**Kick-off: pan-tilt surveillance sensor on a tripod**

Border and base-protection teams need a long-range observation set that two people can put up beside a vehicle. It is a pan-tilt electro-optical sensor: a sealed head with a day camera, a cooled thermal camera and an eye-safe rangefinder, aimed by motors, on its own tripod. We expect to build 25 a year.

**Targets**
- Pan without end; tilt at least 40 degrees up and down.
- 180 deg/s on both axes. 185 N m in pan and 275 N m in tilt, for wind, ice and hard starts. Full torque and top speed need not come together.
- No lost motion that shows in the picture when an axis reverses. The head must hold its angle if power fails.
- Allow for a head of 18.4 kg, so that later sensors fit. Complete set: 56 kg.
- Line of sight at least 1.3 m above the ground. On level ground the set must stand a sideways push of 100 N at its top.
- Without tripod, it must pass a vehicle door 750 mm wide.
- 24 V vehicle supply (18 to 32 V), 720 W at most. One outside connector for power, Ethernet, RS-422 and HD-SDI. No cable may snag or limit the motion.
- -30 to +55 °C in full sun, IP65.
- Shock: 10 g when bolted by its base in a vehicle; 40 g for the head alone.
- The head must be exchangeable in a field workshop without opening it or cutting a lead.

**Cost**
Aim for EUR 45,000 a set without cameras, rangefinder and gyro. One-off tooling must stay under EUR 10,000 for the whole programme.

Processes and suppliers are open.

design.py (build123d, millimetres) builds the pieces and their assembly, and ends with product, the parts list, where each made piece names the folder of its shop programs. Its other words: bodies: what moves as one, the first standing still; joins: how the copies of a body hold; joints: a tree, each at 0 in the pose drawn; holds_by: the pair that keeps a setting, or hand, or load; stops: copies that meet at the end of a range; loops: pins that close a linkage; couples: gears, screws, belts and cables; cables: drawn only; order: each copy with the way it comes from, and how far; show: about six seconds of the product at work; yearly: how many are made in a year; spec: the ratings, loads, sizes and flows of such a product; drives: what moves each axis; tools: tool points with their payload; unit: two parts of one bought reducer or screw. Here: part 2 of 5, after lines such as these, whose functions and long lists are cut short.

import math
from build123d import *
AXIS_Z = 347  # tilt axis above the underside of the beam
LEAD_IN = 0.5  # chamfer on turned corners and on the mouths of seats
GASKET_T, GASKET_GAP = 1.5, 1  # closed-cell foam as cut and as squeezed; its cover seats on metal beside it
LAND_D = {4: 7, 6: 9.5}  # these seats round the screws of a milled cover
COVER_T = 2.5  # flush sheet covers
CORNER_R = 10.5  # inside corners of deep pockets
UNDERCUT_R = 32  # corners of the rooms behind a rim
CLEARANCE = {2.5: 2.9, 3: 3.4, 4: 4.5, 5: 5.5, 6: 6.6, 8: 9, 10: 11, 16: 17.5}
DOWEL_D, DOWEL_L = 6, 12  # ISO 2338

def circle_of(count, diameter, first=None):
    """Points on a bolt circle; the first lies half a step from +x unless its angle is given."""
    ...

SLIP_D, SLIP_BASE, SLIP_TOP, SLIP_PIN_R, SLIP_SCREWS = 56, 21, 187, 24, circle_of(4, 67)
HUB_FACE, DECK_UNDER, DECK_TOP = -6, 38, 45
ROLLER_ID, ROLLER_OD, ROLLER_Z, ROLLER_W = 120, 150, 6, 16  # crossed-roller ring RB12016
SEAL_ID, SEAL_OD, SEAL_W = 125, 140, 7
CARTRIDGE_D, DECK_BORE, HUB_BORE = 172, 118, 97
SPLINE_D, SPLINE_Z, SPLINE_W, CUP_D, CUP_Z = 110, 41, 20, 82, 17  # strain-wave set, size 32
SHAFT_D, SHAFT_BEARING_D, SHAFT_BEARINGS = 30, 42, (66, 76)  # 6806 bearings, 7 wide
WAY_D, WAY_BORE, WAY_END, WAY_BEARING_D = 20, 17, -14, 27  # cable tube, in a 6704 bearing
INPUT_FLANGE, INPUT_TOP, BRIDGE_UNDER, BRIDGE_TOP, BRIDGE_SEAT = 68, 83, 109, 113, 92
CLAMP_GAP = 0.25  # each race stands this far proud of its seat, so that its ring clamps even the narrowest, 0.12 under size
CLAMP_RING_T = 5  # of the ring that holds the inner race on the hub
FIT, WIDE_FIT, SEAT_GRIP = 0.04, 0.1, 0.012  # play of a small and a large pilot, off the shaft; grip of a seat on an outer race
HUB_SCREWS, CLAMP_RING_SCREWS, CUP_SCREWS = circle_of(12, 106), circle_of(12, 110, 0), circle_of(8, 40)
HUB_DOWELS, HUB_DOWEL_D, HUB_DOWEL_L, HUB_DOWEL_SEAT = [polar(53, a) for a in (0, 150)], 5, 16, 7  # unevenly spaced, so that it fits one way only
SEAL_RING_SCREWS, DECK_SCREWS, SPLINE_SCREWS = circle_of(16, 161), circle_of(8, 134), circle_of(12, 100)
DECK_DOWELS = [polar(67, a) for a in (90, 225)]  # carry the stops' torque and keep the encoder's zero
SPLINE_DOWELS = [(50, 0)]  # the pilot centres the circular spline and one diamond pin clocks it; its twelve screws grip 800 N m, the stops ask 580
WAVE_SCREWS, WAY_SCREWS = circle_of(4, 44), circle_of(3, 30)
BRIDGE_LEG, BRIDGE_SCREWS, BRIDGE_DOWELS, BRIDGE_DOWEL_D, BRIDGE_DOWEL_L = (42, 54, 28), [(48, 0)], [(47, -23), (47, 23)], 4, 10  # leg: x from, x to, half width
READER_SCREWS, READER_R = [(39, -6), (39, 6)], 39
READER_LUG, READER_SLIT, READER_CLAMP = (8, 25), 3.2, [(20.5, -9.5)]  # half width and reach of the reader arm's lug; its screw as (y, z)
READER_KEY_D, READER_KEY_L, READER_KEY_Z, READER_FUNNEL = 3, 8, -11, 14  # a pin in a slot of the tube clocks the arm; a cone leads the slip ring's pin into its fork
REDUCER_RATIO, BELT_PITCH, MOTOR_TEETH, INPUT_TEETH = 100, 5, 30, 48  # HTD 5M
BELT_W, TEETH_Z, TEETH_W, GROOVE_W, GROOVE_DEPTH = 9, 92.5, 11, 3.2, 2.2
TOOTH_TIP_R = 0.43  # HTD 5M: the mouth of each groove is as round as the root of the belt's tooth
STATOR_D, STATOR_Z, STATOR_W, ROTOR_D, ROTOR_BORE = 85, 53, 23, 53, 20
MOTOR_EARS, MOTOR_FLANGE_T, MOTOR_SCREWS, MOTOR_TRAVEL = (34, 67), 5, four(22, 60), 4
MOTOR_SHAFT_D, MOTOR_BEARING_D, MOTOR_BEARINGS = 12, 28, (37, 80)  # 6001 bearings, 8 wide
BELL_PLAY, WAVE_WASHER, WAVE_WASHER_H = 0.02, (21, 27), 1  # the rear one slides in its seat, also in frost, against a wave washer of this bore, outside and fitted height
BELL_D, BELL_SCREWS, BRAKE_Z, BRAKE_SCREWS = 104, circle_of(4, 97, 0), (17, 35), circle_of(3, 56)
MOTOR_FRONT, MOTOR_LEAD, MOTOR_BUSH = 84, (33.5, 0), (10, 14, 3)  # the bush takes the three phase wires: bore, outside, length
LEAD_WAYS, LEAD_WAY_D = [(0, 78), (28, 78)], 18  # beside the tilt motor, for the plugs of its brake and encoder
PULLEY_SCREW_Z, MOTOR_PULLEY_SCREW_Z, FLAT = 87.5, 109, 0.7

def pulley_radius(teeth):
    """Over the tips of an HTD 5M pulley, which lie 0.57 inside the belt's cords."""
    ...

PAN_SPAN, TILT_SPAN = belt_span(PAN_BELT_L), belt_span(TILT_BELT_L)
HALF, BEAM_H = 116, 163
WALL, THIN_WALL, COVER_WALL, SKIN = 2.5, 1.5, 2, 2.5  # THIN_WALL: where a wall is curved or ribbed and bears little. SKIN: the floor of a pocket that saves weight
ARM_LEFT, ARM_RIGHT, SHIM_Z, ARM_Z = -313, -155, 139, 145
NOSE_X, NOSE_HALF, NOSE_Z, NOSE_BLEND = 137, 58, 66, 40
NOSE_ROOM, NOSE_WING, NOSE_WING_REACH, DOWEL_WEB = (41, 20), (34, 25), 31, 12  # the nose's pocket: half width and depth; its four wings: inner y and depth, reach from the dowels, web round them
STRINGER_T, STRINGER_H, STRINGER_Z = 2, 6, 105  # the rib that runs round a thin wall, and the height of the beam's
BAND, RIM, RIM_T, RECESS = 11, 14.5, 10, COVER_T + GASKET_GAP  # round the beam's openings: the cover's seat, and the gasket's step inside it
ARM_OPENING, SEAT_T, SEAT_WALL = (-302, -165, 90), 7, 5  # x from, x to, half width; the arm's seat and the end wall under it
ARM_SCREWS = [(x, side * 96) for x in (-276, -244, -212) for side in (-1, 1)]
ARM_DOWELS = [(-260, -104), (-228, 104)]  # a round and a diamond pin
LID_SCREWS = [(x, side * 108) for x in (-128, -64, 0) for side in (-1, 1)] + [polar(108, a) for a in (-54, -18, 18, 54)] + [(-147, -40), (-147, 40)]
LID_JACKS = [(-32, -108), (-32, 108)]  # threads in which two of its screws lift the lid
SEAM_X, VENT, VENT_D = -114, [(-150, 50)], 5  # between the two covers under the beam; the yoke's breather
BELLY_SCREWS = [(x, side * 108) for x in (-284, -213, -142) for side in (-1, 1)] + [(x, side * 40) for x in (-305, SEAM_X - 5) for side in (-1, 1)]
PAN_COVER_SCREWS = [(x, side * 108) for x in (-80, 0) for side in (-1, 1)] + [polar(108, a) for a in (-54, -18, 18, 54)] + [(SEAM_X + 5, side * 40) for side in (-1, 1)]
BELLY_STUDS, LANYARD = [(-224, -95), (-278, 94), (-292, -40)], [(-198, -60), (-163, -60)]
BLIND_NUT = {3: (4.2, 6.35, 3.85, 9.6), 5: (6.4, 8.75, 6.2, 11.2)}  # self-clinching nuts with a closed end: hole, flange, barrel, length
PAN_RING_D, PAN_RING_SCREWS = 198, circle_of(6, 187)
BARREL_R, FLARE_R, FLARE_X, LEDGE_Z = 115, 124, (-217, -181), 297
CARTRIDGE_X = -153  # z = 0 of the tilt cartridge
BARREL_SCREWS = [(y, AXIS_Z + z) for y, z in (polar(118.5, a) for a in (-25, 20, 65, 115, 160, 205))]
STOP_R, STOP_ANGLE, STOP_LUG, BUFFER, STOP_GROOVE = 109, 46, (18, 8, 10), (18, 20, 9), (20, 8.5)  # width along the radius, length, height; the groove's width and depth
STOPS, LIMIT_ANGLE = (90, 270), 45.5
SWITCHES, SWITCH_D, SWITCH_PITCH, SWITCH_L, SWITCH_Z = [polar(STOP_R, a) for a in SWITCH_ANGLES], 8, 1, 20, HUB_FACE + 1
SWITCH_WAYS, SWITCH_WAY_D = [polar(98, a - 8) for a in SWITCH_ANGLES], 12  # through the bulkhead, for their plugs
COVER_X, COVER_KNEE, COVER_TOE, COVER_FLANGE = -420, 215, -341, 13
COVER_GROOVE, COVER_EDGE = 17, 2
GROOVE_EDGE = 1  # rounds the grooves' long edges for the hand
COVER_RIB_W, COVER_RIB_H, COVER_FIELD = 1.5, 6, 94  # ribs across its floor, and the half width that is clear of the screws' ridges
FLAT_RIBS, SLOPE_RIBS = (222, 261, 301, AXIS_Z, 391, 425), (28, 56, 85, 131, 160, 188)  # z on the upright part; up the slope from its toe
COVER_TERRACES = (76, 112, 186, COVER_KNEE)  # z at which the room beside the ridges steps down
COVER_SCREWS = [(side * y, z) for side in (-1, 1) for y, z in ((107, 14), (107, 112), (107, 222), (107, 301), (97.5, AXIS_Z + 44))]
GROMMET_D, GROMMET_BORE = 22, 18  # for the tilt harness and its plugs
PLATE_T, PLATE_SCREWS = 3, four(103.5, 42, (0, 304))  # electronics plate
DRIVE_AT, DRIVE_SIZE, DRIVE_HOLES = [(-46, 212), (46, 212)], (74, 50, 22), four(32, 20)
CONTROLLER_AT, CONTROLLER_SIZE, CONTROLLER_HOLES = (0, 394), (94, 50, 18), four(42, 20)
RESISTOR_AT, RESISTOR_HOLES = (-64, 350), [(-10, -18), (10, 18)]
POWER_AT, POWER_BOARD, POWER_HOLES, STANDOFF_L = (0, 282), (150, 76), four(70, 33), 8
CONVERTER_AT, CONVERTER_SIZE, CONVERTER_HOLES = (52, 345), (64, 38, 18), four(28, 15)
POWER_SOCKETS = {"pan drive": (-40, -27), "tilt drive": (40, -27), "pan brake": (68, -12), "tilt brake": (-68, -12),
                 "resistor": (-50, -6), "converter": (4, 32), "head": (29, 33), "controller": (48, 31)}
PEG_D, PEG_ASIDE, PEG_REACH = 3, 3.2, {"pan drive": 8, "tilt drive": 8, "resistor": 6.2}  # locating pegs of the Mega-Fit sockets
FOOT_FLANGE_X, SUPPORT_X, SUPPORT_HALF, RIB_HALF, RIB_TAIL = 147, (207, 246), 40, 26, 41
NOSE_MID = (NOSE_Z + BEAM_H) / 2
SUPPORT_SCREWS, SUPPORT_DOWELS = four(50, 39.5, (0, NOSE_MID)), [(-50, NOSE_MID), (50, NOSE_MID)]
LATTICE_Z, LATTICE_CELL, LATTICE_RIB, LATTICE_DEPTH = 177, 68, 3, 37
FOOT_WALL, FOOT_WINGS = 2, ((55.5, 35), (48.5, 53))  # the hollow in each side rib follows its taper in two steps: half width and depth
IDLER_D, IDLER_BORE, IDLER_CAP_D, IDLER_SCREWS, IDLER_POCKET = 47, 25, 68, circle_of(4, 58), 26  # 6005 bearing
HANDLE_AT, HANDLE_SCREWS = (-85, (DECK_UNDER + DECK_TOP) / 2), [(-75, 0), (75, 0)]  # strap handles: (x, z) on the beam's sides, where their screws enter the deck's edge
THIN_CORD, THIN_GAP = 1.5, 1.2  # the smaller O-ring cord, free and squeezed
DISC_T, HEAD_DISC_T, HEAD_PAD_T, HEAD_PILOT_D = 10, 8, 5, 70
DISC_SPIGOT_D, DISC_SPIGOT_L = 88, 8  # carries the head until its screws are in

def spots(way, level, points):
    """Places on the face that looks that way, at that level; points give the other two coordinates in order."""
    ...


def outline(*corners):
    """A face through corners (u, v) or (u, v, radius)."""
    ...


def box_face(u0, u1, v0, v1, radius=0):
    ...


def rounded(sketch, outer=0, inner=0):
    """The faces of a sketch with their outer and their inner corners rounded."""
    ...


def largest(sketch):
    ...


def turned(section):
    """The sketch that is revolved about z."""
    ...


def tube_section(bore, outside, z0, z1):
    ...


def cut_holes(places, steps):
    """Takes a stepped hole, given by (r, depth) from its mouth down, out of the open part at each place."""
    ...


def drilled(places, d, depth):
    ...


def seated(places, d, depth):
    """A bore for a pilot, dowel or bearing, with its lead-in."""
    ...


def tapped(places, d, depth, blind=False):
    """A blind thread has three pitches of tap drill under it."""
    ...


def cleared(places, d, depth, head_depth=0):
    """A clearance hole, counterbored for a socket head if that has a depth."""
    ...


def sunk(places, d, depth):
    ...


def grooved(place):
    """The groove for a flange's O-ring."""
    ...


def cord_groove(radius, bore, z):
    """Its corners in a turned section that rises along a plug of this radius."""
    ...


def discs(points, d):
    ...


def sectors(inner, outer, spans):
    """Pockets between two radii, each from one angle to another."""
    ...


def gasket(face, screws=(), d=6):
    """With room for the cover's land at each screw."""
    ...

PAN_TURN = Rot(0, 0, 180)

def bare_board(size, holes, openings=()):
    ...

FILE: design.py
# ================================================================ drive cartridge
ROLLER_TOP = ROLLER_Z + ROLLER_W
CORD_Z = 8  # O-ring between the cartridge and the ring round it
RING_FACE = ROLLER_Z - 1.5  # of the seal ring, which squeezes an O-ring into the housing's mouth
WAIST_R, WAIST_Z = ROLLER_OD / 2 + 4, 18.5  # the housing is turned down above the seal ring's threads
BEARING_HOUSING = [(ROLLER_OD / 2, RING_FACE + THIN_GAP), (ROLLER_OD / 2 + 2, RING_FACE + THIN_GAP), (ROLLER_OD / 2 + 2, RING_FACE + CLAMP_GAP), (CARTRIDGE_D / 2, RING_FACE + CLAMP_GAP),
                   *cord_groove(CARTRIDGE_D / 2, CARTRIDGE_D, CORD_Z), (CARTRIDGE_D / 2, WAIST_Z), (WAIST_R, WAIST_Z), (WAIST_R, ROLLER_TOP + 1), (73, 32), (73, DECK_UNDER),
                   ((DECK_BORE - WIDE_FIT) / 2, DECK_UNDER), ((DECK_BORE - WIDE_FIT) / 2, DECK_TOP), (SPLINE_D / 2 + 0.01, DECK_TOP), (SPLINE_D / 2 + 0.01, SPLINE_Z),
                   (45, SPLINE_Z), (45, 31), (58, 31), (58, 28), (71, 28), (71, ROLLER_TOP), (ROLLER_OD / 2, ROLLER_TOP)]


def make_bearing_housing():
    """Holds the crossed-roller ring and the circular spline in line, and pilots in the deck."""
    with BuildPart() as housing:
        revolve(turned(BEARING_HOUSING), Axis.Z)
        tapped(spots("-z", RING_FACE + CLAMP_GAP, SEAL_RING_SCREWS), 4, 10, blind=True)
        tapped(spots("+z", DECK_UNDER, DECK_SCREWS), 6, 10)
        tapped(spots("+z", SPLINE_Z, SPLINE_SCREWS), 5, 10)
        seated(spots("+z", DECK_UNDER, DECK_DOWELS), DOWEL_D, DOWEL_L / 2)
        seated(spots("+z", SPLINE_Z, SPLINE_DOWELS), HUB_DOWEL_D, HUB_DOWEL_SEAT)
    return housing.part


SEAL_Z = HUB_FACE + 2
SEAL_RING = [(SEAL_OD / 2, SEAL_Z), (CARTRIDGE_D / 2, SEAL_Z), (CARTRIDGE_D / 2, RING_FACE), ((ROLLER_OD - WIDE_FIT) / 2, RING_FACE), ((ROLLER_OD - WIDE_FIT) / 2, ROLLER_Z),
             (71, ROLLER_Z), (71, ROLLER_Z - 1), (66, ROLLER_Z - 1), (66, SEAL_Z + SEAL_W), (SEAL_OD / 2, SEAL_Z + SEAL_W)]


def make_seal_ring():
    """Clamps the outer race and carries the lip seal."""
    with BuildPart() as ring:
        revolve(turned(SEAL_RING), Axis.Z)
        cleared(spots("-z", SEAL_Z, SEAL_RING_SCREWS), 4, RING_FACE - SEAL_Z, head_depth=4.5)
    return ring.part


HUB_WEB, HUB_TOP = 8, ROLLER_TOP - CLAMP_GAP
HUB_FLOOR, HUB_RELIEF = HUB_WEB + 4, (56, 92)  # pockets that save weight: their floor, and the ring round the flexspline's seat
HUB_BAYS, HUB_BAY_D = circle_of(len(CLAMP_RING_SCREWS), 96), 14  # that ring's round bays
WAY_SEAT, MOTOR_SEAT = ((d - SEAT_GRIP) / 2 for d in (WAY_BEARING_D, MOTOR_BEARING_D))
SHAFT_SEAT = (SHAFT_BEARING_D + FIT) / 2  # the outer rings slide in with retaining compound, so that no press force passes the balls
OUTPUT_HUB = [(HUB_BORE / 2, HUB_FACE), (SEAL_ID / 2, HUB_FACE), (SEAL_ID / 2, ROLLER_Z), (ROLLER_ID / 2, ROLLER_Z), (ROLLER_ID / 2, HUB_TOP), (47, HUB_TOP),
              (47, CUP_Z + 1.5), (26.01, CUP_Z + 1.5), (26.01, CUP_Z), (12.5, CUP_Z), (12.5, HUB_WEB + 4), (WAY_SEAT, HUB_WEB + 4), (WAY_SEAT, HUB_WEB), (HUB_BORE / 2, HUB_WEB)]


def hub_relief():
    """A ring with a bay between each two of the clamp ring's screws."""
    bays = Sketch() + discs(HUB_BAYS, HUB_BAY_D)
    return bays + discs([(0, 0)], HUB_RELIEF[1]) - discs([(0, 0)], HUB_RELIEF[0])


def make_output_hub():
    """Driven by the flexspline; carries the inner race, the seal's land and the encoder ring."""
    with BuildPart() as hub:
        revolve(turned(OUTPUT_HUB), Axis.Z)
        extrude(Pos(Z=HUB_FLOOR) * hub_relief(), HUB_TOP - HUB_FLOOR, dir=(0, 0, 1), mode=Mode.SUBTRACT)
        tapped(spots("-z", HUB_FACE, HUB_SCREWS), 5, 11.5, blind=True)
        seated(spots("-z", HUB_FACE, HUB_DOWELS), HUB_DOWEL_D, HUB_DOWEL_SEAT)
        grooved(Pos(Z=HUB_FACE) * Rot(180, 0, 0))
        cleared(spots("-z", HUB_WEB, CUP_SCREWS), 8, CUP_Z - HUB_WEB)
        tapped(spots("+z", HUB_TOP, CLAMP_RING_SCREWS), 5, 10.5, blind=True)
    return hub.part


CLAMP_RING = tube_section(94, 127, ROLLER_TOP, ROLLER_TOP + CLAMP_RING_T)


def make_clamp_ring():
    with BuildPart() as ring:
        revolve(turned(CLAMP_RING), Axis.Z)
        sunk(spots("+z", ROLLER_TOP + CLAMP_RING_T, CLAMP_RING_SCREWS), 5, CLAMP_RING_T)
    return ring.part


SPLINE_TOP = SPLINE_Z + SPLINE_W
INPUT_HOUSING = [(SPLINE_D / 2 + 0.01, SPLINE_TOP - 3), (57.5, SPLINE_TOP - 3), (57.5, INPUT_FLANGE), (25, INPUT_FLANGE), (25, INPUT_TOP), (SHAFT_SEAT, INPUT_TOP),
                 (SHAFT_SEAT, SHAFT_BEARINGS[1]), (19.5, SHAFT_BEARINGS[1]), (19.5, SHAFT_BEARINGS[0] + 7), (SHAFT_SEAT, SHAFT_BEARINGS[0] + 7),
                 (SHAFT_SEAT, 65), (44, 65), (44, SPLINE_TOP), (SPLINE_D / 2 + 0.01, SPLINE_TOP)]


def make_input_housing():
    """Closes the reducer and carries the two bearings of its input shaft."""
    with BuildPart() as housing:
        revolve(turned(INPUT_HOUSING), Axis.Z)
        cleared(spots("+z", INPUT_FLANGE, SPLINE_SCREWS), 5, INPUT_FLANGE - SPLINE_TOP)
        tapped(spots("+z", INPUT_FLANGE, BRIDGE_SCREWS), 4, INPUT_FLANGE - SPLINE_TOP)
        seated(spots("+z", INPUT_FLANGE, BRIDGE_DOWELS), BRIDGE_DOWEL_D, BRIDGE_DOWEL_L / 2)
    return housing.part


WAVE_TOP, TEETH_TOP = 60, TEETH_Z + TEETH_W
INPUT_SHAFT = [(11.5, 54), ((SHAFT_D - FIT) / 2, 54), ((SHAFT_D - FIT) / 2, WAVE_TOP), (28, WAVE_TOP), (28, WAVE_TOP + 4), (16.5, WAVE_TOP + 4), (16.5, SHAFT_BEARINGS[0]),
               (SHAFT_D / 2 + 0.004, SHAFT_BEARINGS[0]), (SHAFT_D / 2 + 0.004, INPUT_TOP), ((SHAFT_D - FIT) / 2, INPUT_TOP), ((SHAFT_D - FIT) / 2, TEETH_TOP), (11.5, TEETH_TOP)]


def set_screw_flat(radius, z, length=7):
    """The cutter's path for a flat on the +x side of a shaft."""
    return Plane.XZ * box_face(radius - FLAT, radius + 1, z - length / 2, z + length / 2)


def make_input_shaft():
    with BuildPart() as shaft:
        revolve(turned(INPUT_SHAFT), Axis.Z)
        sunk(spots("+z", WAVE_TOP + 4, WAVE_SCREWS), 4, 4)
        extrude(set_screw_flat(SHAFT_D / 2, PULLEY_SCREW_Z), SHAFT_D, both=True, mode=Mode.SUBTRACT)
    return shaft.part


def belt_grooves(teeth, tip):
    """The room round the teeth, whose tips have rounded corners."""
    root, half = pulley_radius(teeth) - GROOVE_DEPTH, GROOVE_W / 2
    groove = outline((root, -half, half), (root + 3, -half), (root + 3, half), (root, half, half))
    toothed = discs([(0, 0)], 2 * tip)[0] - [Rot(0, 0, k * 360 / teeth) * groove for k in range(teeth)]
    return Pos(Z=TEETH_Z) * (discs([(0, 0)], 2 * tip + 2)[0] - rounded(toothed, TOOTH_TIP_R))


INPUT_TIP, MOTOR_TIP = round(pulley_radius(INPUT_TEETH), 2), round(pulley_radius(MOTOR_TEETH), 2)
INPUT_PULLEY = [(SHAFT_D / 2, INPUT_TOP), (17, INPUT_TOP), (17, INPUT_TOP + 1), (22, INPUT_TOP + 1), (22, TEETH_Z - 1.2), (INPUT_TIP + 3, TEETH_Z - 1.2), (INPUT_TIP + 3, TEETH_Z),
                (INPUT_TIP, TEETH_Z), (INPUT_TIP, TEETH_TOP), (31, TEETH_TOP), (31, TEETH_Z + 3), (SHAFT_D / 2, TEETH_Z + 3)]
MOTOR_PULLEY = [(MOTOR_SHAFT_D / 2, TEETH_Z), (MOTOR_TIP, TEETH_Z), (MOTOR_TIP, TEETH_TOP), (MOTOR_TIP + 3, TEETH_TOP), (MOTOR_TIP + 3, TEETH_TOP + 1.2), (13, TEETH_TOP + 1.2),
                (13, MOTOR_PULLEY_SCREW_Z + 4), (MOTOR_SHAFT_D / 2, MOTOR_PULLEY_SCREW_Z + 4)]


def make_input_pulley():
    """HTD 5M; the two pulleys have their flanges on opposite sides of the belt."""
    with BuildPart() as pulley:
        revolve(turned(INPUT_PULLEY), Axis.Z)
        extrude(belt_grooves(INPUT_TEETH, INPUT_TIP), TEETH_W, dir=(0, 0, 1), mode=Mode.SUBTRACT)
        tapped(spots("+x", 22, [(0, PULLEY_SCREW_Z)]), 4, 9)
    return pulley.part


def make_motor_pulley():
    with BuildPart() as pulley:
        revolve(turned(MOTOR_PULLEY), Axis.Z)
        extrude(belt_grooves(MOTOR_TEETH, MOTOR_TIP), TEETH_W, dir=(0, 0, 1), mode=Mode.SUBTRACT)
        tapped(spots("+x", 13, [(0, MOTOR_PULLEY_SCREW_Z)]), 4, 9)
    return pulley.part


def make_tube_bridge():
    """Holds the cable tube still. Its one leg stands inside the belt's loop, so that a belt is changed with the encoder's zero untouched."""
    near, far, half = BRIDGE_LEG
    leg = box_face(near, far, -half, half, 2)
    arm = outline((-21, -21, 21), (far - 3, -21), (far - 3, 21), (-21, 21, 21))
    with BuildPart() as bridge:
        extrude(Pos(Z=INPUT_FLANGE) * leg, BRIDGE_TOP - INPUT_FLANGE)
        extrude(Pos(Z=BRIDGE_UNDER) * rounded(arm + leg, inner=4.2), BRIDGE_TOP - BRIDGE_UNDER, dir=(0, 0, 1))
        extrude([Pos(Z=INPUT_FLANGE) * box_face(near - 1, far + 1, side * 8, side * 18) for side in (-1, 1)], 6, dir=(0, 0, 1), mode=Mode.SUBTRACT)  # over two spline screws
        drilled(spots("+z", BRIDGE_TOP, [(0, 0)]), WAY_D, BRIDGE_TOP - BRIDGE_UNDER)
        sunk(spots("+z", BRIDGE_TOP, WAY_SCREWS), 3, BRIDGE_TOP - BRIDGE_UNDER)
        cleared(spots("+z", BRIDGE_TOP, BRIDGE_SCREWS), 4, BRIDGE_TOP - INPUT_FLANGE, head_depth=BRIDGE_TOP - BRIDGE_SEAT)
        seated(spots("-z", INPUT_FLANGE, BRIDGE_DOWELS), BRIDGE_DOWEL_D + 0.02, BRIDGE_DOWEL_L / 2 + 1)
    return bridge.part


WAY_PILOT, WAY_FLANGE = (WAY_D - FIT) / 2, BRIDGE_UNDER - 4
CABLE_TUBE = [(WAY_BORE / 2, WAY_END), (WAY_PILOT, WAY_END), (WAY_PILOT, HUB_WEB), (WAY_D / 2 + 0.005, HUB_WEB), (WAY_D / 2 + 0.005, WAY_FLANGE), (19, WAY_FLANGE), (19, BRIDGE_UNDER),
              (WAY_PILOT, BRIDGE_UNDER), (WAY_PILOT, BRIDGE_TOP), (WAY_BORE / 2 + LEAD_IN, BRIDGE_TOP), (WAY_BORE / 2, BRIDGE_TOP - LEAD_IN)]
KEY_SLOT = READER_KEY_D + FIT


def make_cable_tube():
    """Keeps the harness off the input shaft, and brings the housing's angle out to the read head."""
    with BuildPart() as tube:
        revolve(turned(CABLE_TUBE), Axis.Z)
        tapped(spots("+z", BRIDGE_UNDER, WAY_SCREWS), 3, BRIDGE_UNDER - WAY_FLANGE)
        extrude(Plane.YZ * box_face(-KEY_SLOT / 2, KEY_SLOT / 2, WAY_END - KEY_SLOT, READER_KEY_Z + KEY_SLOT, KEY_SLOT / 2), WAY_D, dir=(1, 0, 0), mode=Mode.SUBTRACT)
    return tube.part


READER_Z, READER_HUB_R, READER_SLEEVE_D = -1, 17, 22.6


def make_reader_arm():
    """Its sleeve stops on the tube bearing, which sets the read head's gap of 0.5; its slit hub clamps the thin tube all round. In pan its loose fork drives the slip ring."""
    hub = Circle(READER_HUB_R) + box_face(-READER_LUG[0], READER_LUG[0], 0, READER_LUG[1]) + box_face(-SLIP_PIN_R - 9, 0, -9, 9)
    with BuildPart() as arm:
        extrude(Pos(Z=READER_Z) * rounded(hub + box_face(0, READER_R + 4, -10, 10), 2, 5), 4, dir=(0, 0, -1))
        extrude(Pos(Z=WAY_END) * rounded(hub, 2, 5), READER_Z - WAY_END, dir=(0, 0, 1))
        extrude(Pos(Z=READER_Z) * discs([(0, 0)], READER_SLEEVE_D)[0], HUB_WEB - READER_Z)
        seated(spots("+z", HUB_WEB, [(0, 0)]), WAY_D, HUB_WEB - WAY_END)
        slots = [box_face(-READER_SLIT / 2, READER_SLIT / 2, 0, READER_LUG[1]), box_face(-40, 4 - SLIP_PIN_R, -2.2, 2.2, 2.15)]
        extrude([Pos(Z=WAY_END) * slot for slot in slots], HUB_WEB - WAY_END, dir=(0, 0, 1), mode=Mode.SUBTRACT)
        cut_holes(spots("-z", WAY_END, [(-SLIP_PIN_R, 0)]), [(READER_FUNNEL / 2, 0), (1, READER_FUNNEL / 2 - 1)])
        drilled(spots("+x", READER_HUB_R, [(0, READER_KEY_Z)]), READER_KEY_D, READER_KEY_L)
        cleared(spots("+z", READER_Z, READER_SCREWS), 2.5, 4)
        drilled(spots("+z", READER_Z, [(READER_R - 6, 0)]), 3.5, 4)
        cleared(spots("+x", READER_LUG[0], READER_CLAMP), 3, READER_LUG[0])
        tapped(spots("+x", 0, READER_CLAMP), 3, READER_LUG[0])
    return arm.part


# ================================================================ servo
MOTOR_FLANGE_TOP = DECK_TOP + MOTOR_FLANGE_T

MOTOR_HOUSING = [(STATOR_D / 2 + 0.02, DECK_TOP), (78, DECK_TOP), (78, MOTOR_FLANGE_TOP), (45, MOTOR_FLANGE_TOP), (45, MOTOR_FRONT), (18, MOTOR_FRONT), (18, MOTOR_BEARINGS[1] + 10),
                 (12, MOTOR_BEARINGS[1] + 10), (12, MOTOR_BEARINGS[1] + 8), (MOTOR_SEAT, MOTOR_BEARINGS[1] + 8), (MOTOR_SEAT, MOTOR_BEARINGS[1] + 1),
                 (41, MOTOR_BEARINGS[1] + 1), (41, STATOR_Z + STATOR_W), (STATOR_D / 2 + 0.02, STATOR_Z + STATOR_W)]


def motor_flange():
    return rounded(discs([(0, 0)], BELL_D + 1)[0] + box_face(-MOTOR_EARS[0], MOTOR_EARS[0], -MOTOR_EARS[1], MOTOR_EARS[1], 5), inner=6.5)


def make_motor_housing():
    """The slots in its two ears let the belt be tensioned."""
    slots = [Pos(*p) * box_face(-(MOTOR_TRAVEL + CLEARANCE[5]) / 2, (MOTOR_TRAVEL + CLEARANCE[5]) / 2, -CLEARANCE[5] / 2, CLEARANCE[5] / 2, CLEARANCE[5] / 2) for p in MOTOR_SCREWS]
    with BuildPart() as housing:
        revolve(turned(MOTOR_HOUSING), Axis.Z)
        extrude(Pos(Z=DECK_TOP) * (box_face(-90, 90, -90, 90) - motor_flange() + slots), MOTOR_FLANGE_T, dir=(0, 0, 1), mode=Mode.SUBTRACT)
        tapped(spots("-z", DECK_TOP, BELL_SCREWS), 3, MOTOR_FLANGE_T)
        drilled(spots("+z", MOTOR_FRONT, [MOTOR_LEAD]), *MOTOR_BUSH[1:])
    return housing.part


BELL_FACE = DECK_TOP - 3
BELL_SEAT, BELL_BORE_R = MOTOR_BEARINGS[0] - WAVE_WASHER_H, (MOTOR_BEARING_D + BELL_PLAY) / 2  # the wave washer preloads both bearings, and the front one alone locates the shaft
END_BELL = [(12, BRAKE_Z[1]), (32, BRAKE_Z[1]), (32, BELL_FACE), (BELL_D / 2, BELL_FACE), (BELL_D / 2, DECK_TOP), (STATOR_D / 2, DECK_TOP), (STATOR_D / 2, DECK_TOP + 2),
            (40, DECK_TOP + 2), (40, DECK_TOP - 0.5), (BELL_BORE_R, DECK_TOP - 0.5), (BELL_BORE_R, BELL_SEAT), (12, BELL_SEAT)]


def make_end_bell():
    with BuildPart() as bell:
        revolve(turned(END_BELL), Axis.Z)
        cleared(spots("-z", BELL_FACE, BELL_SCREWS), 3, 3)
        tapped(spots("-z", BRAKE_Z[1], BRAKE_SCREWS), 3, DECK_TOP - BRAKE_Z[1])
    return bell.part


BRAKE_SHAFT_D, SHAFT_END = 10, 9
MOTOR_SHAFT = [(0, SHAFT_END), (BRAKE_SHAFT_D / 2 - 0.01, SHAFT_END), (BRAKE_SHAFT_D / 2 - 0.01, MOTOR_BEARINGS[0] - 3), (MOTOR_SHAFT_D / 2 + 0.003, MOTOR_BEARINGS[0] - 3),
               (MOTOR_SHAFT_D / 2 + 0.003, MOTOR_BEARINGS[0] + 8), (8, MOTOR_BEARINGS[0] + 8), (8, STATOR_Z - 1), (ROTOR_BORE / 2 - 0.02, STATOR_Z - 1), (ROTOR_BORE / 2 - 0.02, STATOR_Z + STATOR_W),
               (11.5, STATOR_Z + STATOR_W), (11.5, STATOR_Z + STATOR_W + 2), (8, STATOR_Z + STATOR_W + 2), (8, MOTOR_BEARINGS[1]), (MOTOR_SHAFT_D / 2 + 0.003, MOTOR_BEARINGS[1]),
               (MOTOR_SHAFT_D / 2 + 0.003, MOTOR_BEARINGS[1] + 9), (MOTOR_SHAFT_D / 2 - 0.015, MOTOR_BEARINGS[1] + 9), (MOTOR_SHAFT_D / 2 - 0.015, MOTOR_PULLEY_SCREW_Z + 4), (0, MOTOR_PULLEY_SCREW_Z + 4)]


def make_motor_shaft():
    """One flat for the pulley's set screw, and a long one that drives the brake disc and the encoder."""
    with BuildPart() as shaft:
        revolve(turned(MOTOR_SHAFT), Axis.Z)
        extrude(set_screw_flat(MOTOR_SHAFT_D / 2, MOTOR_PULLEY_SCREW_Z + 1, 9), 10, both=True, mode=Mode.SUBTRACT)
        extrude(set_screw_flat(BRAKE_SHAFT_D / 2, SHAFT_END + 11, 26), 10, both=True, mode=Mode.SUBTRACT)
    return shaft.part


# ================================================================ yoke
def beam_plan(inset, left, radius=0):
    """Round about the pan axis, square at its left end."""
    half = HALF - inset
    return outline((left, -half, radius), (half, -half, half), (half, half, half), (left, half, radius))


def arm_section(half, bottom, radius=0):
    """(y, z): round about the tilt axis, square below."""
    return outline((-half, bottom, radius), (half, bottom, radius), (half, AXIS_Z + half, half), (-half, AXIS_Z + half, half))


MOTOR_WAY = BELL_D / 2 + 1


def motor_opening():
    """For the end bell, with the belt's travel along x."""
    return box_face(-MOTOR_WAY - MOTOR_TRAVEL / 2, MOTOR_WAY + MOTOR_TRAVEL / 2, -MOTOR_WAY, MOTOR_WAY, MOTOR_WAY)


def lid_outline(play=0):
    return beam_plan(WALL + play, ARM_RIGHT + WALL + play, 5)


def lid_opening():
    return beam_plan(RIM, ARM_RIGHT + RIM, 23)


def gasket_step(left, play=0):
    return beam_plan(BAND + play, left + BAND + play, 23 + RIM - BAND - play)


def belly_outline(play=0):
    return beam_plan(WALL + play, ARM_LEFT + WALL + play, 5)


def belly_plans(inset, radius):
    """Left and right of the rib at the seam: under the pan motor, and round the pan axis."""
    half, rib = HALF - inset, inset - WALL
    return box_face(ARM_LEFT + inset, SEAM_X - rib, -half, half, radius), beam_plan(inset, SEAM_X + rib, radius)


def belly_openings():
    return belly_plans(RIM, 23)


def belly_steps(play=0):
    return belly_plans(BAND + play, 23 + RIM - BAND - play)


def belly_covers():
    return belly_plans(WALL + 0.3, 4.7)


def arm_opening():
    return box_face(ARM_OPENING[0], ARM_OPENING[1], -ARM_OPENING[2], ARM_OPENING[2], 12)


def beam_window():
    """The cables' way into the side cover, through which the pan motor also slides out."""
    return box_face(-76, 76, 50, 126, CORNER_R) + box_face(-MOTOR_WAY, MOTOR_WAY, RIM_T, 100, CORNER_R)


def beam_rooms():
    """The rooms behind the rims as (plan, from z, to z), in a list for each opening: under the pan motor, under the pan drive, under the arm, under the lid.

    Round the pan drive the wall is thin from the nose upward, and has a stringer."""
    seat, (motor_rim, drive_rim) = SHIM_Z - SEAT_T, ((plan, RECESS + SKIN, DECK_UNDER) for plan in belly_plans(BAND, UNDERCUT_R))
    under, over = STRINGER_Z - STRINGER_T / 2, STRINGER_Z + STRINGER_T / 2
    bands = (THIN_WALL, over, seat), (STRINGER_H, under, over), (THIN_WALL, NOSE_Z, under), (WALL, DECK_TOP, NOSE_Z)
    return ([motor_rim, (box_face(ARM_LEFT + SEAT_WALL, SEAM_X + 10, WALL - HALF, HALF - WALL, UNDERCUT_R), RIM_T, DECK_UNDER)],
            [drive_rim, (beam_plan(WALL, SEAM_X - 10, UNDERCUT_R), RIM_T, DECK_UNDER)],
            [(box_face(ARM_LEFT + SEAT_WALL, ARM_RIGHT + 12, WALL - HALF, HALF - WALL, UNDERCUT_R), DECK_TOP, seat)],
            [(beam_plan(BAND, ARM_RIGHT + BAND, UNDERCUT_R), seat, BEAM_H - RECESS - SKIN), (beam_plan(THIN_WALL, ARM_RIGHT + WALL, UNDERCUT_R), seat, BEAM_H - RIM_T),
             *((beam_plan(inset, ARM_RIGHT - 7, UNDERCUT_R), low, high) for inset, low, high in bands)])


def wings(inner, outer, reach):
    """Four pockets as (y, z), one above and one below each dowel of the support arm."""
    return [box_face(a * inner, a * outer, NOSE_MID + b * DOWEL_WEB / 2, NOSE_MID + b * reach, 6.5) for a in (-1, 1) for b in (-1, 1)]


def nose_pockets():
    """As (plan, depth)."""
    (half, depth), (inner, wing_depth) = NOSE_ROOM, NOSE_WING
    return [(box_face(-half, half, NOSE_Z + WALL, BEAM_H - WALL, CORNER_R), depth), *((wing, wing_depth) for wing in wings(inner, NOSE_HALF - WALL, NOSE_WING_REACH))]


def make_beam():
    """A thin-walled box with a deck for the pan drive; the arm stands on its low end, the support arm hangs on its nose."""
    nose = rounded(beam_plan(0, ARM_RIGHT) + box_face(0, NOSE_X, -NOSE_HALF, NOSE_HALF), inner=NOSE_BLEND)
    with BuildPart() as beam:
        extrude(beam_plan(0, ARM_LEFT), SHIM_Z)
        extrude(Pos(Z=NOSE_Z) * nose, BEAM_H - NOSE_Z, dir=(0, 0, 1))
        for plan, low, high in sum(beam_rooms(), []):
            extrude(Pos(Z=low) * plan, high - low, mode=Mode.SUBTRACT)
        extrude(belly_outline(), COVER_T, mode=Mode.SUBTRACT)
        extrude(belly_steps(), RECESS, mode=Mode.SUBTRACT)
        extrude(belly_openings(), DECK_UNDER, mode=Mode.SUBTRACT)
        extrude(Pos(Z=BEAM_H) * lid_outline(), -COVER_T, mode=Mode.SUBTRACT)
        extrude(Pos(Z=BEAM_H) * gasket_step(ARM_RIGHT), -RECESS, mode=Mode.SUBTRACT)
        extrude([Pos(Z=DECK_TOP) * plan for plan in (lid_opening(), arm_opening())], BEAM_H, mode=Mode.SUBTRACT)
        windows = [Pos(-PAN_SPAN, 0) * motor_opening(), box_face(ARM_LEFT + RIM, CORNER_R - PAN_SPAN, -MOTOR_WAY, MOTOR_WAY, CORNER_R), box_face(-176, SEAM_X - RIM, -92, 92, 20)]
        windows += [outline((ARM_LEFT + RIM, side * (MOTOR_EARS[1] + 1), CORNER_R), (-186, side * (MOTOR_EARS[1] + 1), CORNER_R), (-186, side * (HALF - RIM), CORNER_R), (ARM_LEFT + RIM, side * (HALF - RIM), 23))
                    for side in (-1, 1)]  # the driver's way to the arm's screws
        extrude([Pos(Z=DECK_UNDER) * w for w in windows], DECK_TOP - DECK_UNDER, mode=Mode.SUBTRACT)
        seated(spots("-z", DECK_UNDER, [(0, 0)]), DECK_BORE, DECK_TOP - DECK_UNDER)
        cleared(spots("-z", DECK_UNDER, DECK_SCREWS), 6, DECK_TOP - DECK_UNDER)
        seated([PAN_TURN * s for s in spots("-z", DECK_UNDER, DECK_DOWELS)], DOWEL_D + 0.02, DECK_TOP - DECK_UNDER)
        tapped(spots("-z", DECK_UNDER, [(x - PAN_SPAN, y) for x, y in MOTOR_SCREWS]), 5, DECK_TOP - DECK_UNDER)
        cleared(spots("+z", SHIM_Z, ARM_SCREWS), 6, SEAT_T)
        seated(spots("+z", SHIM_Z, ARM_DOWELS), DOWEL_D, 5)
        tapped(spots("+z", BEAM_H - COVER_T, LID_SCREWS) + spots("-z", COVER_T, BELLY_SCREWS + PAN_COVER_SCREWS), 3, 4.5, blind=True)
        extrude(Plane.YZ.offset(ARM_LEFT) * beam_window(), RIM + CORNER_R, dir=(1, 0, 0), mode=Mode.SUBTRACT)
        tapped(spots("-x", ARM_LEFT, [p for p in COVER_SCREWS if p[1] < SHIM_Z]), 6, 10, blind=True)
        for plan, depth in nose_pockets():
            extrude(Plane.YZ.offset(NOSE_X) * plan, depth, dir=(-1, 0, 0), mode=Mode.SUBTRACT)
        tapped(spots("+x", NOSE_X, SUPPORT_SCREWS), 8, 17, blind=True)
        handle_holes = about(HANDLE_AT, HANDLE_SCREWS)
        tapped(spots("-y", -HALF, handle_holes) + spots("+y", HALF, handle_holes), 4, 9, blind=True)
        seated(spots("+x", NOSE_X, SUPPORT_DOWELS), DOWEL_D, DOWEL_L / 2)
    return beam.part


def make_beam_lid():
    with BuildPart() as lid:
        extrude(lid_outline(0.3), COVER_T)
        sunk(spots("+z", COVER_T, LID_SCREWS), 3, COVER_T)
        tapped(spots("+z", COVER_T, LID_JACKS), 3, COVER_T)
    return lid.part


def make_lid_gasket():
    return gasket(gasket_step(ARM_RIGHT, 0.2) - lid_opening())


PAN_RING = [(CARTRIDGE_D / 2 + 0.1, SEAL_Z), (PAN_RING_D / 2, SEAL_Z), (PAN_RING_D / 2, 0), (CARTRIDGE_D / 2 + 2.5, 0), (CARTRIDGE_D / 2 + 2.5, CORD_Z + 4), (CARTRIDGE_D / 2 + 0.1, CORD_Z + 4)]


def make_pan_cover():
    """Carries the pan ring and stays on the assembled unit."""
    with BuildPart() as cover:
        extrude(belly_covers()[1] - discs([(0, 0)], CARTRIDGE_D + 5.5), COVER_T)
        sunk(spots("-z", 0, PAN_COVER_SCREWS), 3, COVER_T)
        cleared(spots("-z", 0, PAN_RING_SCREWS), 3, COVER_T)
    return cover.part


def make_pan_gasket():
    return gasket(belly_steps(0.2)[1] - belly_openings()[1])


def make_underside_cover():
    """Drops clear of the collar, and opens the way to the pan brake, its encoder and the arm's screws."""
    with BuildPart() as cover:
        extrude(belly_covers()[0] - discs(VENT, VENT_D), COVER_T)
        sunk(spots("-z", 0, BELLY_SCREWS), 3, COVER_T)
        drilled(spots("-z", 0, BELLY_STUDS), BLIND_NUT[5][0], COVER_T)
        drilled(spots("-z", 0, LANYARD), BLIND_NUT[3][0], COVER_T)
    return cover.part


def make_underside_gasket():
    return gasket(belly_steps(0.2)[0] - belly_openings()[0])


def make_pan_ring():
    """Bonded and screwed to the pan cover, which it seals to the cartridge."""
    with BuildPart() as ring:
        revolve(turned(PAN_RING), Axis.Z)
        tapped(spots("-z", SEAL_Z, PAN_RING_SCREWS), 3, -SEAL_Z)
    return ring.part


def make_arm_shim():
    """Is faced to bring the tilt axis into line with the support arm, and bedded in flange sealant."""
    with BuildPart() as shim:
        extrude(box_face(ARM_LEFT, ARM_RIGHT, -HALF, HALF) - arm_opening(), ARM_Z - SHIM_Z)
        cleared(spots("-z", 0, ARM_SCREWS), 6, ARM_Z - SHIM_Z)
        drilled(spots("-z", 0, ARM_DOWELS), DOWEL_D + 0.2, ARM_Z - SHIM_Z)
    return shim.part


BULKHEAD = (CARTRIDGE_X - DECK_TOP, CARTRIDGE_X - DECK_UNDER)
ARM_FLOOR, ARM_RIM, BRAKE_ROOM_H = ARM_Z + 7, 15, 117
MOUTH_RIM, BARREL_WALL, BARREL_RIM, FLANK_Z = 6, 4.5, 12, 244  # width of the rim under the cover's gasket; width and depth of the one under the barrel ring; foot of the room behind it
ARM_COVER_SCREWS = [p for p in COVER_SCREWS if p[1] > ARM_Z]


def arm_rooms():
    """Behind the rim as (plan, from x, to x)."""
    near, far, half = ARM_LEFT + ARM_RIM, BULKHEAD[0], HALF - THIN_WALL
    thin = arm_section(BARREL_R - THIN_WALL, ARM_FLOOR, UNDERCUT_R) + box_face(-half, half, ARM_FLOOR, LEDGE_Z + 20, UNDERCUT_R)
    before, behind = (near + far - STRINGER_T) / 2, (near + far + STRINGER_T) / 2
    return (thin, near, before), (arm_section(HALF - STRINGER_H, ARM_FLOOR, UNDERCUT_R), before, behind), (thin, behind, far)


def arm_mouth():
    """The rim round it has a boss for each screw."""
    return rounded(largest(arm_section(HALF - MOUTH_RIM, ARM_FLOOR, UNDERCUT_R) - discs(ARM_COVER_SCREWS, 18) - discs(PLATE_SCREWS, 14)), CORNER_R)


def arm_hatch():
    return box_face(-298, -203, -88, 88, CORNER_R)


def brake_room():
    """It thins the bulkhead outside the motor's screws."""
    half = HALF - WALL
    flanks = [box_face(BULKHEAD[0] + SKIN, ARM_RIGHT - WALL, side * MOTOR_EARS[1], side * half, CORNER_R) for side in (-1, 1)]
    return box_face(BULKHEAD[1], ARM_RIGHT - WALL, -half, half, CORNER_R) + flanks


def barrel_mouth():
    """The rim round it has a boss for each screw."""
    return rounded(discs([(0, AXIS_Z)], 2 * (FLARE_R - BARREL_WALL))[0] - discs(BARREL_SCREWS, 9), 6.5)


def barrel_room():
    """Behind that rim, and out to the flanks below the ledge."""
    half = BARREL_R - THIN_WALL
    return discs([(0, AXIS_Z)], 2 * (FLARE_R - BARREL_WALL))[0] + box_face(-half, half, FLANK_Z, AXIS_Z, UNDERCUT_R)


def on_bulkhead(points):
    """Places on its barrel side, from the cartridge's x and y."""
    return spots("+x", BULKHEAD[1], [(-y, AXIS_Z - x) for x, y in points])


def make_drive_arm():
    """Its bulkhead carries the tilt cartridge and motor; the barrel flares to the discs."""
    flare = outline((FLARE_X[0], 0), (FLARE_X[0], BARREL_R), (FLARE_X[1], FLARE_R), (ARM_RIGHT, FLARE_R), (ARM_RIGHT, 0))
    motor = (0, AXIS_Z - TILT_SPAN)
    with BuildPart() as arm:
        extrude(Plane.YZ.offset(ARM_LEFT) * arm_section(BARREL_R, ARM_Z), ARM_RIGHT - ARM_LEFT)
        extrude(Plane.YZ.offset(ARM_LEFT) * box_face(-HALF, HALF, ARM_Z, LEDGE_Z), ARM_RIGHT - ARM_LEFT)
        revolve(Pos(Z=AXIS_Z) * Rot(-90, 0, 0) * flare, Axis((0, 0, AXIS_Z), (1, 0, 0)))
        extrude(Plane.YZ.offset(ARM_LEFT) * arm_mouth(), ARM_RIM, dir=(1, 0, 0), mode=Mode.SUBTRACT)
        extrude(Plane.YZ.offset(ARM_LEFT) * box_face(-70, 70, ARM_Z, ARM_FLOOR), 5, dir=(1, 0, 0), mode=Mode.SUBTRACT)
        for plan, near, far in arm_rooms():
            extrude(Plane.YZ.offset(near) * plan, far - near, dir=(1, 0, 0), mode=Mode.SUBTRACT)
        extrude(Plane.YZ.offset(ARM_RIGHT) * barrel_mouth(), BARREL_RIM, dir=(-1, 0, 0), mode=Mode.SUBTRACT)
        extrude(Plane.YZ.offset(BULKHEAD[1]) * barrel_room(), ARM_RIGHT - BARREL_RIM - BULKHEAD[1], dir=(1, 0, 0), mode=Mode.SUBTRACT)
        extrude(Pos(Z=ARM_Z) * brake_room(), BRAKE_ROOM_H, mode=Mode.SUBTRACT)
        windows = [Pos(*motor) * Rot(0, 0, 90) * motor_opening()] + discs([(side * y, motor[1] - z) for z, y in LEAD_WAYS for side in (-1, 1)], LEAD_WAY_D)
        extrude([Plane.YZ.offset(BULKHEAD[0]) * w for w in windows], DECK_TOP - DECK_UNDER, mode=Mode.SUBTRACT)
        relief = Plane.YZ.offset(BULKHEAD[1]) * Pos(0, AXIS_Z) * sectors(75, 111, [(a + 2, a + 58) for a in (-30, 30, 90, 150)])
        extrude(relief, DECK_TOP - DECK_UNDER - SKIN, dir=(-1, 0, 0), mode=Mode.SUBTRACT)
        extrude(Pos(Z=ARM_Z) * arm_hatch(), ARM_FLOOR + 2 - ARM_Z, mode=Mode.SUBTRACT)
        seated(spots("+x", BULKHEAD[1], [(0, AXIS_Z)]), DECK_BORE, DECK_TOP - DECK_UNDER)
        cleared(on_bulkhead(DECK_SCREWS), 6, DECK_TOP - DECK_UNDER)
        seated(on_bulkhead(DECK_DOWELS), DOWEL_D + 0.02, DECK_TOP - DECK_UNDER)
        drilled(on_bulkhead(SWITCH_WAYS), SWITCH_WAY_D, DECK_TOP - DECK_UNDER)
        tapped(spots("-x", BULKHEAD[0], [(y, motor[1] + z) for z, y in MOTOR_SCREWS]), 5, DECK_TOP - DECK_UNDER)
        tapped(spots("+x", ARM_RIGHT, BARREL_SCREWS), 3, 8, blind=True)
        tapped(spots("-x", ARM_LEFT, ARM_COVER_SCREWS), 6, 10, blind=True)
        tapped(spots("-x", ARM_LEFT, PLATE_SCREWS), 4, 9, blind=True)
        tapped(spots("-z", ARM_Z, ARM_SCREWS), 6, 12, blind=True)
        seated(spots("-z", ARM_Z, ARM_DOWELS), DOWEL_D + 0.02, 6)
    return arm.part


RING_BACK = CARTRIDGE_X - ARM_RIGHT
BARREL_RING = [(CARTRIDGE_D / 2 + 0.1, SEAL_Z), (FLARE_R, SEAL_Z), (FLARE_R, RING_BACK), (CARTRIDGE_D / 2 + 2.5, RING_BACK), (CARTRIDGE_D / 2 + 2.5, CORD_Z + 5), (CARTRIDGE_D / 2 + 0.1, CORD_Z + 5)]
RING_SCREWS = [(AXIS_Z - z, -y) for y, z in BARREL_SCREWS]


def stop_lugs():
    return [Rot(0, 0, angle) * Pos(STOP_R, 0) * box_face(-STOP_LUG[0] / 2, STOP_LUG[0] / 2, -STOP_LUG[1] / 2, STOP_LUG[1] / 2, 1) for angle in STOPS]


def make_barrel_ring():
    """Closes the barrel round the cartridge, in whose coordinates it lies, and has the two stop lugs and the three switches; bedded in flange sealant."""
    with BuildPart() as ring:
        revolve(turned(BARREL_RING), Axis.Z)
        extrude(Pos(Z=SEAL_Z + SKIN) * sectors(91, 113, [(-82, 70), (110, 173), (187, 262)]), RING_BACK - SEAL_Z, dir=(0, 0, 1), mode=Mode.SUBTRACT)
        extrude([Pos(Z=SEAL_Z) * lug for lug in stop_lugs()], STOP_LUG[2], dir=(0, 0, -1))
        sunk(spots("-z", SEAL_Z, RING_SCREWS), 3, RING_BACK - SEAL_Z)
        tapped(spots("-z", SEAL_Z, SWITCHES), SWITCH_D, RING_BACK - SEAL_Z)
    return ring.part


COVER_FACE = ARM_LEFT - GASKET_GAP


def groove_plan():
    """The screws' grooves as (y, z); the lowest two break out of the corners."""
    r, grooves = COVER_GROOVE / 2, []
    for y, z in COVER_SCREWS:
        outward = math.degrees(math.atan2(max(z - AXIS_Z, 0), y))
        low = outline((y - math.copysign(r, y), -5), (2 * y, -5), (2 * y, z + r), (y - math.copysign(r, y), z + r, r))
        grooves.append(low if z < COVER_GROOVE else Pos(y, z) * Rot(0, 0, outward) * box_face(-r, 30, -r, r, r))
    return grooves


def cover_section(inset=0):
    """(y, z): it follows the arm's rim, and narrows to the barrel inside the groove at the ledge."""
    wide, slim = HALF - inset, BARREL_R - inset
    right = [(wide, inset, 0), (wide, LEDGE_Z, 0), (slim, LEDGE_Z + 10, 0), (slim, AXIS_Z + slim, slim)]
    return outline(*right, *((-y, z, r) for y, z, r in right[::-1]))


def cover_top():
    """(y, z): the section beyond the flange, with the grooves in it and their long edges rounded."""
    return largest(rounded(cover_section() - groove_plan(), GROOVE_EDGE))


def cover_room():
    ridges = [discs([p], COVER_GROOVE + (8 if p[1] < COVER_GROOVE else 2 * COVER_WALL))[0] for p in COVER_SCREWS]
    return rounded(largest(cover_section(COVER_WALL) - ridges), CORNER_R)


COVER_LEAN, SLOPE_L = math.degrees(math.atan2(COVER_TOE - COVER_X, COVER_KNEE)), math.hypot(COVER_TOE - COVER_X, COVER_KNEE)
SLOPE = Pos(COVER_TOE, 0, 0) * Rot(0, -COVER_LEAN, 0) * Location(Plane.YZ)  # on the outside of the slope: x across it, y up it, z inward
RIB_TOP = THIN_WALL + COVER_RIB_H


def cover_strip(low, high=2 * AXIS_Z):
    """The room between two heights."""
    return largest(rounded(cover_room() & box_face(-HALF, HALF, low, high), CORNER_R))


def cover_terraces():
    """The room above the ribs as (plan, from x, to x)."""
    floors = [COVER_TOE + COVER_WALL] + [COVER_X + RIB_TOP + math.ceil((COVER_KNEE - z) * math.tan(math.radians(COVER_LEAN))) + (z < COVER_KNEE) for z in COVER_TERRACES]
    return list(zip([cover_room(), *map(cover_strip, COVER_TERRACES)], [COVER_FACE, *floors], floors))


def flat_cells():
    """Between the ribs of the upright floor, as (y, z)."""
    return [cover_strip(low + COVER_RIB_W / 2, high - COVER_RIB_W / 2) for low, high in zip(FLAT_RIBS, (*FLAT_RIBS[1:], 2 * AXIS_Z))]


def slope_field():
    """The slope above its ribs."""
    bays = [box_face(COVER_WALL - HALF, HALF - COVER_WALL, low + COVER_RIB_W / 2, high - COVER_RIB_W / 2, CORNER_R) for low, high in zip(SLOPE_RIBS[::3], SLOPE_RIBS[2::3])]
    return box_face(-COVER_FIELD, COVER_FIELD, COVER_WALL, SLOPE_L - COVER_RIB_W, CORNER_R) + bays


def slope_cells():
    """Between its ribs."""
    ribs, halves = (COVER_WALL - COVER_RIB_W / 2, *SLOPE_RIBS, SLOPE_L - COVER_RIB_W / 2), (COVER_FIELD, HALF - COVER_WALL, HALF - COVER_WALL)
    return [box_face(-halves[k % 3], halves[k % 3], low + COVER_RIB_W / 2, high - COVER_RIB_W / 2, CORNER_R) for k, (low, high) in enumerate(zip(ribs, ribs[1:]))]


def make_side_cover():
    """Hides the tilt belt and the electronics; its floor is ribbed inside, and its ten screws lie at the ends of long grooves."""
    side = outline((COVER_FACE, 0), (COVER_FACE, 500), (COVER_X, 500), (COVER_X, COVER_KNEE), (COVER_TOE, 0))
    terraces, cells, grooves = cover_terraces(), flat_cells(), Sketch() + discs(COVER_SCREWS, 3 * COVER_GROOVE) - cover_top()
    with BuildPart() as cover:
        extrude(Plane.YZ.offset(COVER_FACE) * cover_section(), COVER_X - COVER_FACE)
        fillet([e for e in cover.edges().group_by(Axis.X)[0] if e.center().Z > 1], COVER_EDGE)
        extrude(Plane.XZ * side, HALF + 1, both=True, mode=Mode.INTERSECT)
        extrude(Plane.YZ.offset(COVER_FACE - COVER_FLANGE) * grooves, COVER_FACE - COVER_X, dir=(-1, 0, 0), mode=Mode.SUBTRACT)
        for plan, high, low in terraces:
            extrude(Plane.YZ.offset(high) * plan, high - low, dir=(-1, 0, 0), mode=Mode.SUBTRACT)
        extrude([Plane.YZ.offset(COVER_X + THIN_WALL) * cell for cell in cells], COVER_RIB_H, dir=(1, 0, 0), mode=Mode.SUBTRACT)
        extrude(SLOPE * Pos(Z=RIB_TOP) * slope_field(), HALF, mode=Mode.SUBTRACT)
        extrude([SLOPE * Pos(Z=THIN_WALL) * cell for cell in slope_cells()], HALF, mode=Mode.SUBTRACT)
        extrude([Plane.YZ.offset(COVER_FACE) * land for land in discs(COVER_SCREWS, LAND_D[6])], GASKET_GAP)
        cleared(spots("+x", ARM_LEFT, COVER_SCREWS), 6, COVER_FLANGE + GASKET_GAP)
    return cover.part


def make_cover_gasket():
    opening = rounded(largest(cover_section(5) - discs(COVER_SCREWS, 18)), 4)
    return gasket(cover_section() - opening, COVER_SCREWS)


def about(centre, points):
    return [(centre[0] + u, centre[1] + v) for u, v in points]


UNIT_SCREWS = (about(DRIVE_AT[0], DRIVE_HOLES) + about(DRIVE_AT[1], DRIVE_HOLES) + about(CONTROLLER_AT, CONTROLLER_HOLES) + about(RESISTOR_AT, RESISTOR_HOLES)
               + about(CONVERTER_AT, CONVERTER_HOLES))


def make_electronics_plate():
    """Spreads the heat of drives, converter and resistor into the arm's rim; it lies on z = 0."""
    plan = rounded(arm_section(88, 184) + [box_face(-108, 108, z - 7, z + 7) for z in sorted({z for _, z in PLATE_SCREWS})], 3, 3)
    with BuildPart() as plate:
        extrude(plan - discs([(0, AXIS_Z)], GROMMET_D) - Pos(*POWER_AT) * box_face(-62, 62, -32, 32, 8), PLATE_T, dir=(0, 0, 1))
        cleared(spots("+z", PLATE_T, PLATE_SCREWS), 4, PLATE_T)
        tapped(spots("+z", PLATE_T, UNIT_SCREWS), 3, PLATE_T)
        drilled(spots("+z", PLATE_T, about(POWER_AT, POWER_HOLES)), 4.2, PLATE_T)  # for self-clinching standoffs
    return plate.part


def make_power_board():
    """Fuses, ideal diode, stop relay, brake switches and braking chopper."""
    pegs = [about(POWER_SOCKETS[name], [(side * reach, -PEG_ASIDE) if name == "resistor" else (PEG_ASIDE, side * reach)])[0] for name, reach in PEG_REACH.items() for side in (-1, 1)]
    return bare_board(POWER_BOARD, POWER_HOLES, discs(pegs, PEG_D))


def lattice():
    """The pockets between two crosses of ribs, as (y, z); the lowest comes first, and runs down to the foot."""
    inner, top, foot = SUPPORT_HALF - LATTICE_RIB, LATTICE_Z + 2 * LATTICE_CELL, BEAM_H + FOOT_WALL
    lean = math.atan2(LATTICE_CELL, 2 * inner)
    ribs = [Pos(0, LATTICE_Z + (k + 0.5) * LATTICE_CELL) * Rot(0, 0, side * math.degrees(lean)) * box_face(-60, 60, -LATTICE_RIB / 2, LATTICE_RIB / 2) for k in (0, 1) for side in (-1, 1)]
    apex = LATTICE_Z + (LATTICE_CELL - LATTICE_RIB / math.cos(lean)) / 2
    half = (apex - foot) / math.tan(lean)
    return [outline((-half, foot, CORNER_R), (half, foot, CORNER_R), (0, apex, 4.2)), *rounded(box_face(-inner, inner, LATTICE_Z, top) - ribs, 4.2).faces().sort_by(Axis.Y)[1:]]


def idler_pockets():
    """Round the bearing's boss, as (y, z)."""
    return Sketch() + [Pos(0, AXIS_Z) * SlotArc(CenterArc((0, 0), 32, start, 94), 9) for start in (43, 163, 283)]


def foot_room():
    return box_face(FOOT_WALL - SUPPORT_HALF, SUPPORT_HALF - FOOT_WALL, NOSE_Z + FOOT_WALL, BEAM_H - FOOT_WALL, CORNER_R)


def foot_wings():
    """The hollows in the side ribs as (plan, depth)."""
    return [(wing, depth) for half, depth in FOOT_WINGS for wing in wings(SUPPORT_HALF - 10, half, RIB_HALF - FOOT_WALL)]

def make_support_arm():
    """An L with a ribbed foot; the idler bearing floats in its bore."""
    rib = outline((FOOT_FLANGE_X, -NOSE_HALF), (178, -NOSE_HALF, 40), (208, -RIB_TAIL, 40), (SUPPORT_X[1], -RIB_TAIL),
                  (SUPPORT_X[1], RIB_TAIL), (208, RIB_TAIL, 40), (178, NOSE_HALF, 40), (FOOT_FLANGE_X, NOSE_HALF))
    screw_rooms = [box_face(a * SUPPORT_HALF, a * 80, NOSE_MID + b * RIB_HALF, NOSE_MID + b * 80, CORNER_R) for a in (-1, 1) for b in (-1, 1)]
    centre, pockets = [(0, AXIS_Z)], idler_pockets()
    with BuildPart() as arm:
        extrude(Pos(Z=NOSE_Z) * rib, BEAM_H - NOSE_Z)
        extrude([Plane.YZ.offset(FOOT_FLANGE_X) * room for room in screw_rooms], SUPPORT_X[1], mode=Mode.SUBTRACT)
        extrude(Plane.YZ.offset(NOSE_X) * box_face(-NOSE_HALF, NOSE_HALF, NOSE_Z, BEAM_H, 3), FOOT_FLANGE_X - NOSE_X)
        extrude(Plane.YZ.offset(SUPPORT_X[0]) * arm_section(SUPPORT_HALF, BEAM_H), SUPPORT_X[1] - SUPPORT_X[0])
        extrude([Plane.YZ.offset(SUPPORT_X[0]) * pocket for pocket in lattice()], LATTICE_DEPTH, dir=(1, 0, 0), mode=Mode.SUBTRACT)
        extrude(Plane.YZ.offset(SUPPORT_X[0]) * pockets, IDLER_POCKET, dir=(1, 0, 0), mode=Mode.SUBTRACT)
        extrude(Plane.YZ.offset(NOSE_X) * foot_room(), SUPPORT_X[1] - NOSE_X - FOOT_WALL, mode=Mode.SUBTRACT)
        for plan, depth in foot_wings():
            extrude(Plane.YZ.offset(NOSE_X) * plan, depth, dir=(1, 0, 0), mode=Mode.SUBTRACT)
        cleared(spots("-x", NOSE_X, SUPPORT_SCREWS), 8, FOOT_FLANGE_X - NOSE_X)
        seated(spots("-x", NOSE_X, SUPPORT_DOWELS), DOWEL_D + 0.02, DOWEL_L / 2 + 1)
        seated(spots("-x", SUPPORT_X[0], centre), IDLER_D + 0.02, SUPPORT_X[1] - SUPPORT_X[0])
        drilled(spots("+x", SUPPORT_X[1], centre), IDLER_CAP_D, COVER_T)
        seated(spots("+x", SUPPORT_X[1] - COVER_T, centre), IDLER_D + 0.02, 1)
        tapped(spots("+x", SUPPORT_X[1] - COVER_T, about(centre[0], IDLER_SCREWS)), 3, 7, blind=True)
    return arm.part


CAP_PLUG, CAP_SEAL_Z = (IDLER_D - WIDE_FIT) / 2, -2.8
IDLER_CAP = [(0, -6), (CAP_PLUG, -6), *cord_groove(CAP_PLUG, IDLER_D, CAP_SEAL_Z), (CAP_PLUG, 0), (IDLER_CAP_D / 2 - 0.3, 0), (IDLER_CAP_D / 2 - 0.3, COVER_T), (0, COVER_T)]


def make_idler_cap():
    """Plugs the bearing's bore with an O-ring."""
    with BuildPart() as cap:
        revolve(turned(IDLER_CAP), Axis.Z)
        sunk(spots("+z", COVER_T, IDLER_SCREWS), 3, COVER_T)
    return cap.part


# ================================================================ head
DISC_BACK = HUB_FACE - DISC_T
HEAD_DISC_BACK = DISC_BACK - HEAD_DISC_T
HEAD_SIDE = HEAD_DISC_BACK - HEAD_PAD_T
SPIGOT_TOP = DISC_BACK + DISC_SPIGOT_L
DRIVE_DISC = [(46, HUB_FACE + 3), (46, SPIGOT_TOP + 1), (DISC_SPIGOT_D / 2, SPIGOT_TOP + 1), (DISC_SPIGOT_D / 2, DISC_BACK), (FLARE_R - 1, DISC_BACK), (FLARE_R, DISC_BACK + 1),
              (FLARE_R, HUB_FACE - 1), (FLARE_R - 1, HUB_FACE), ((HUB_BORE - WIDE_FIT) / 2, HUB_FACE), ((HUB_BORE - WIDE_FIT) / 2, HUB_FACE + 3)]
BUFFERS = [Rot(0, 0, middle + side * STOP_ANGLE) * Pos(STOP_R, side * (STOP_LUG[1] + BUFFER[1]) / 2, HUB_FACE - STOP_GROOVE[1]) for middle in STOPS for side in (-1, 1)]
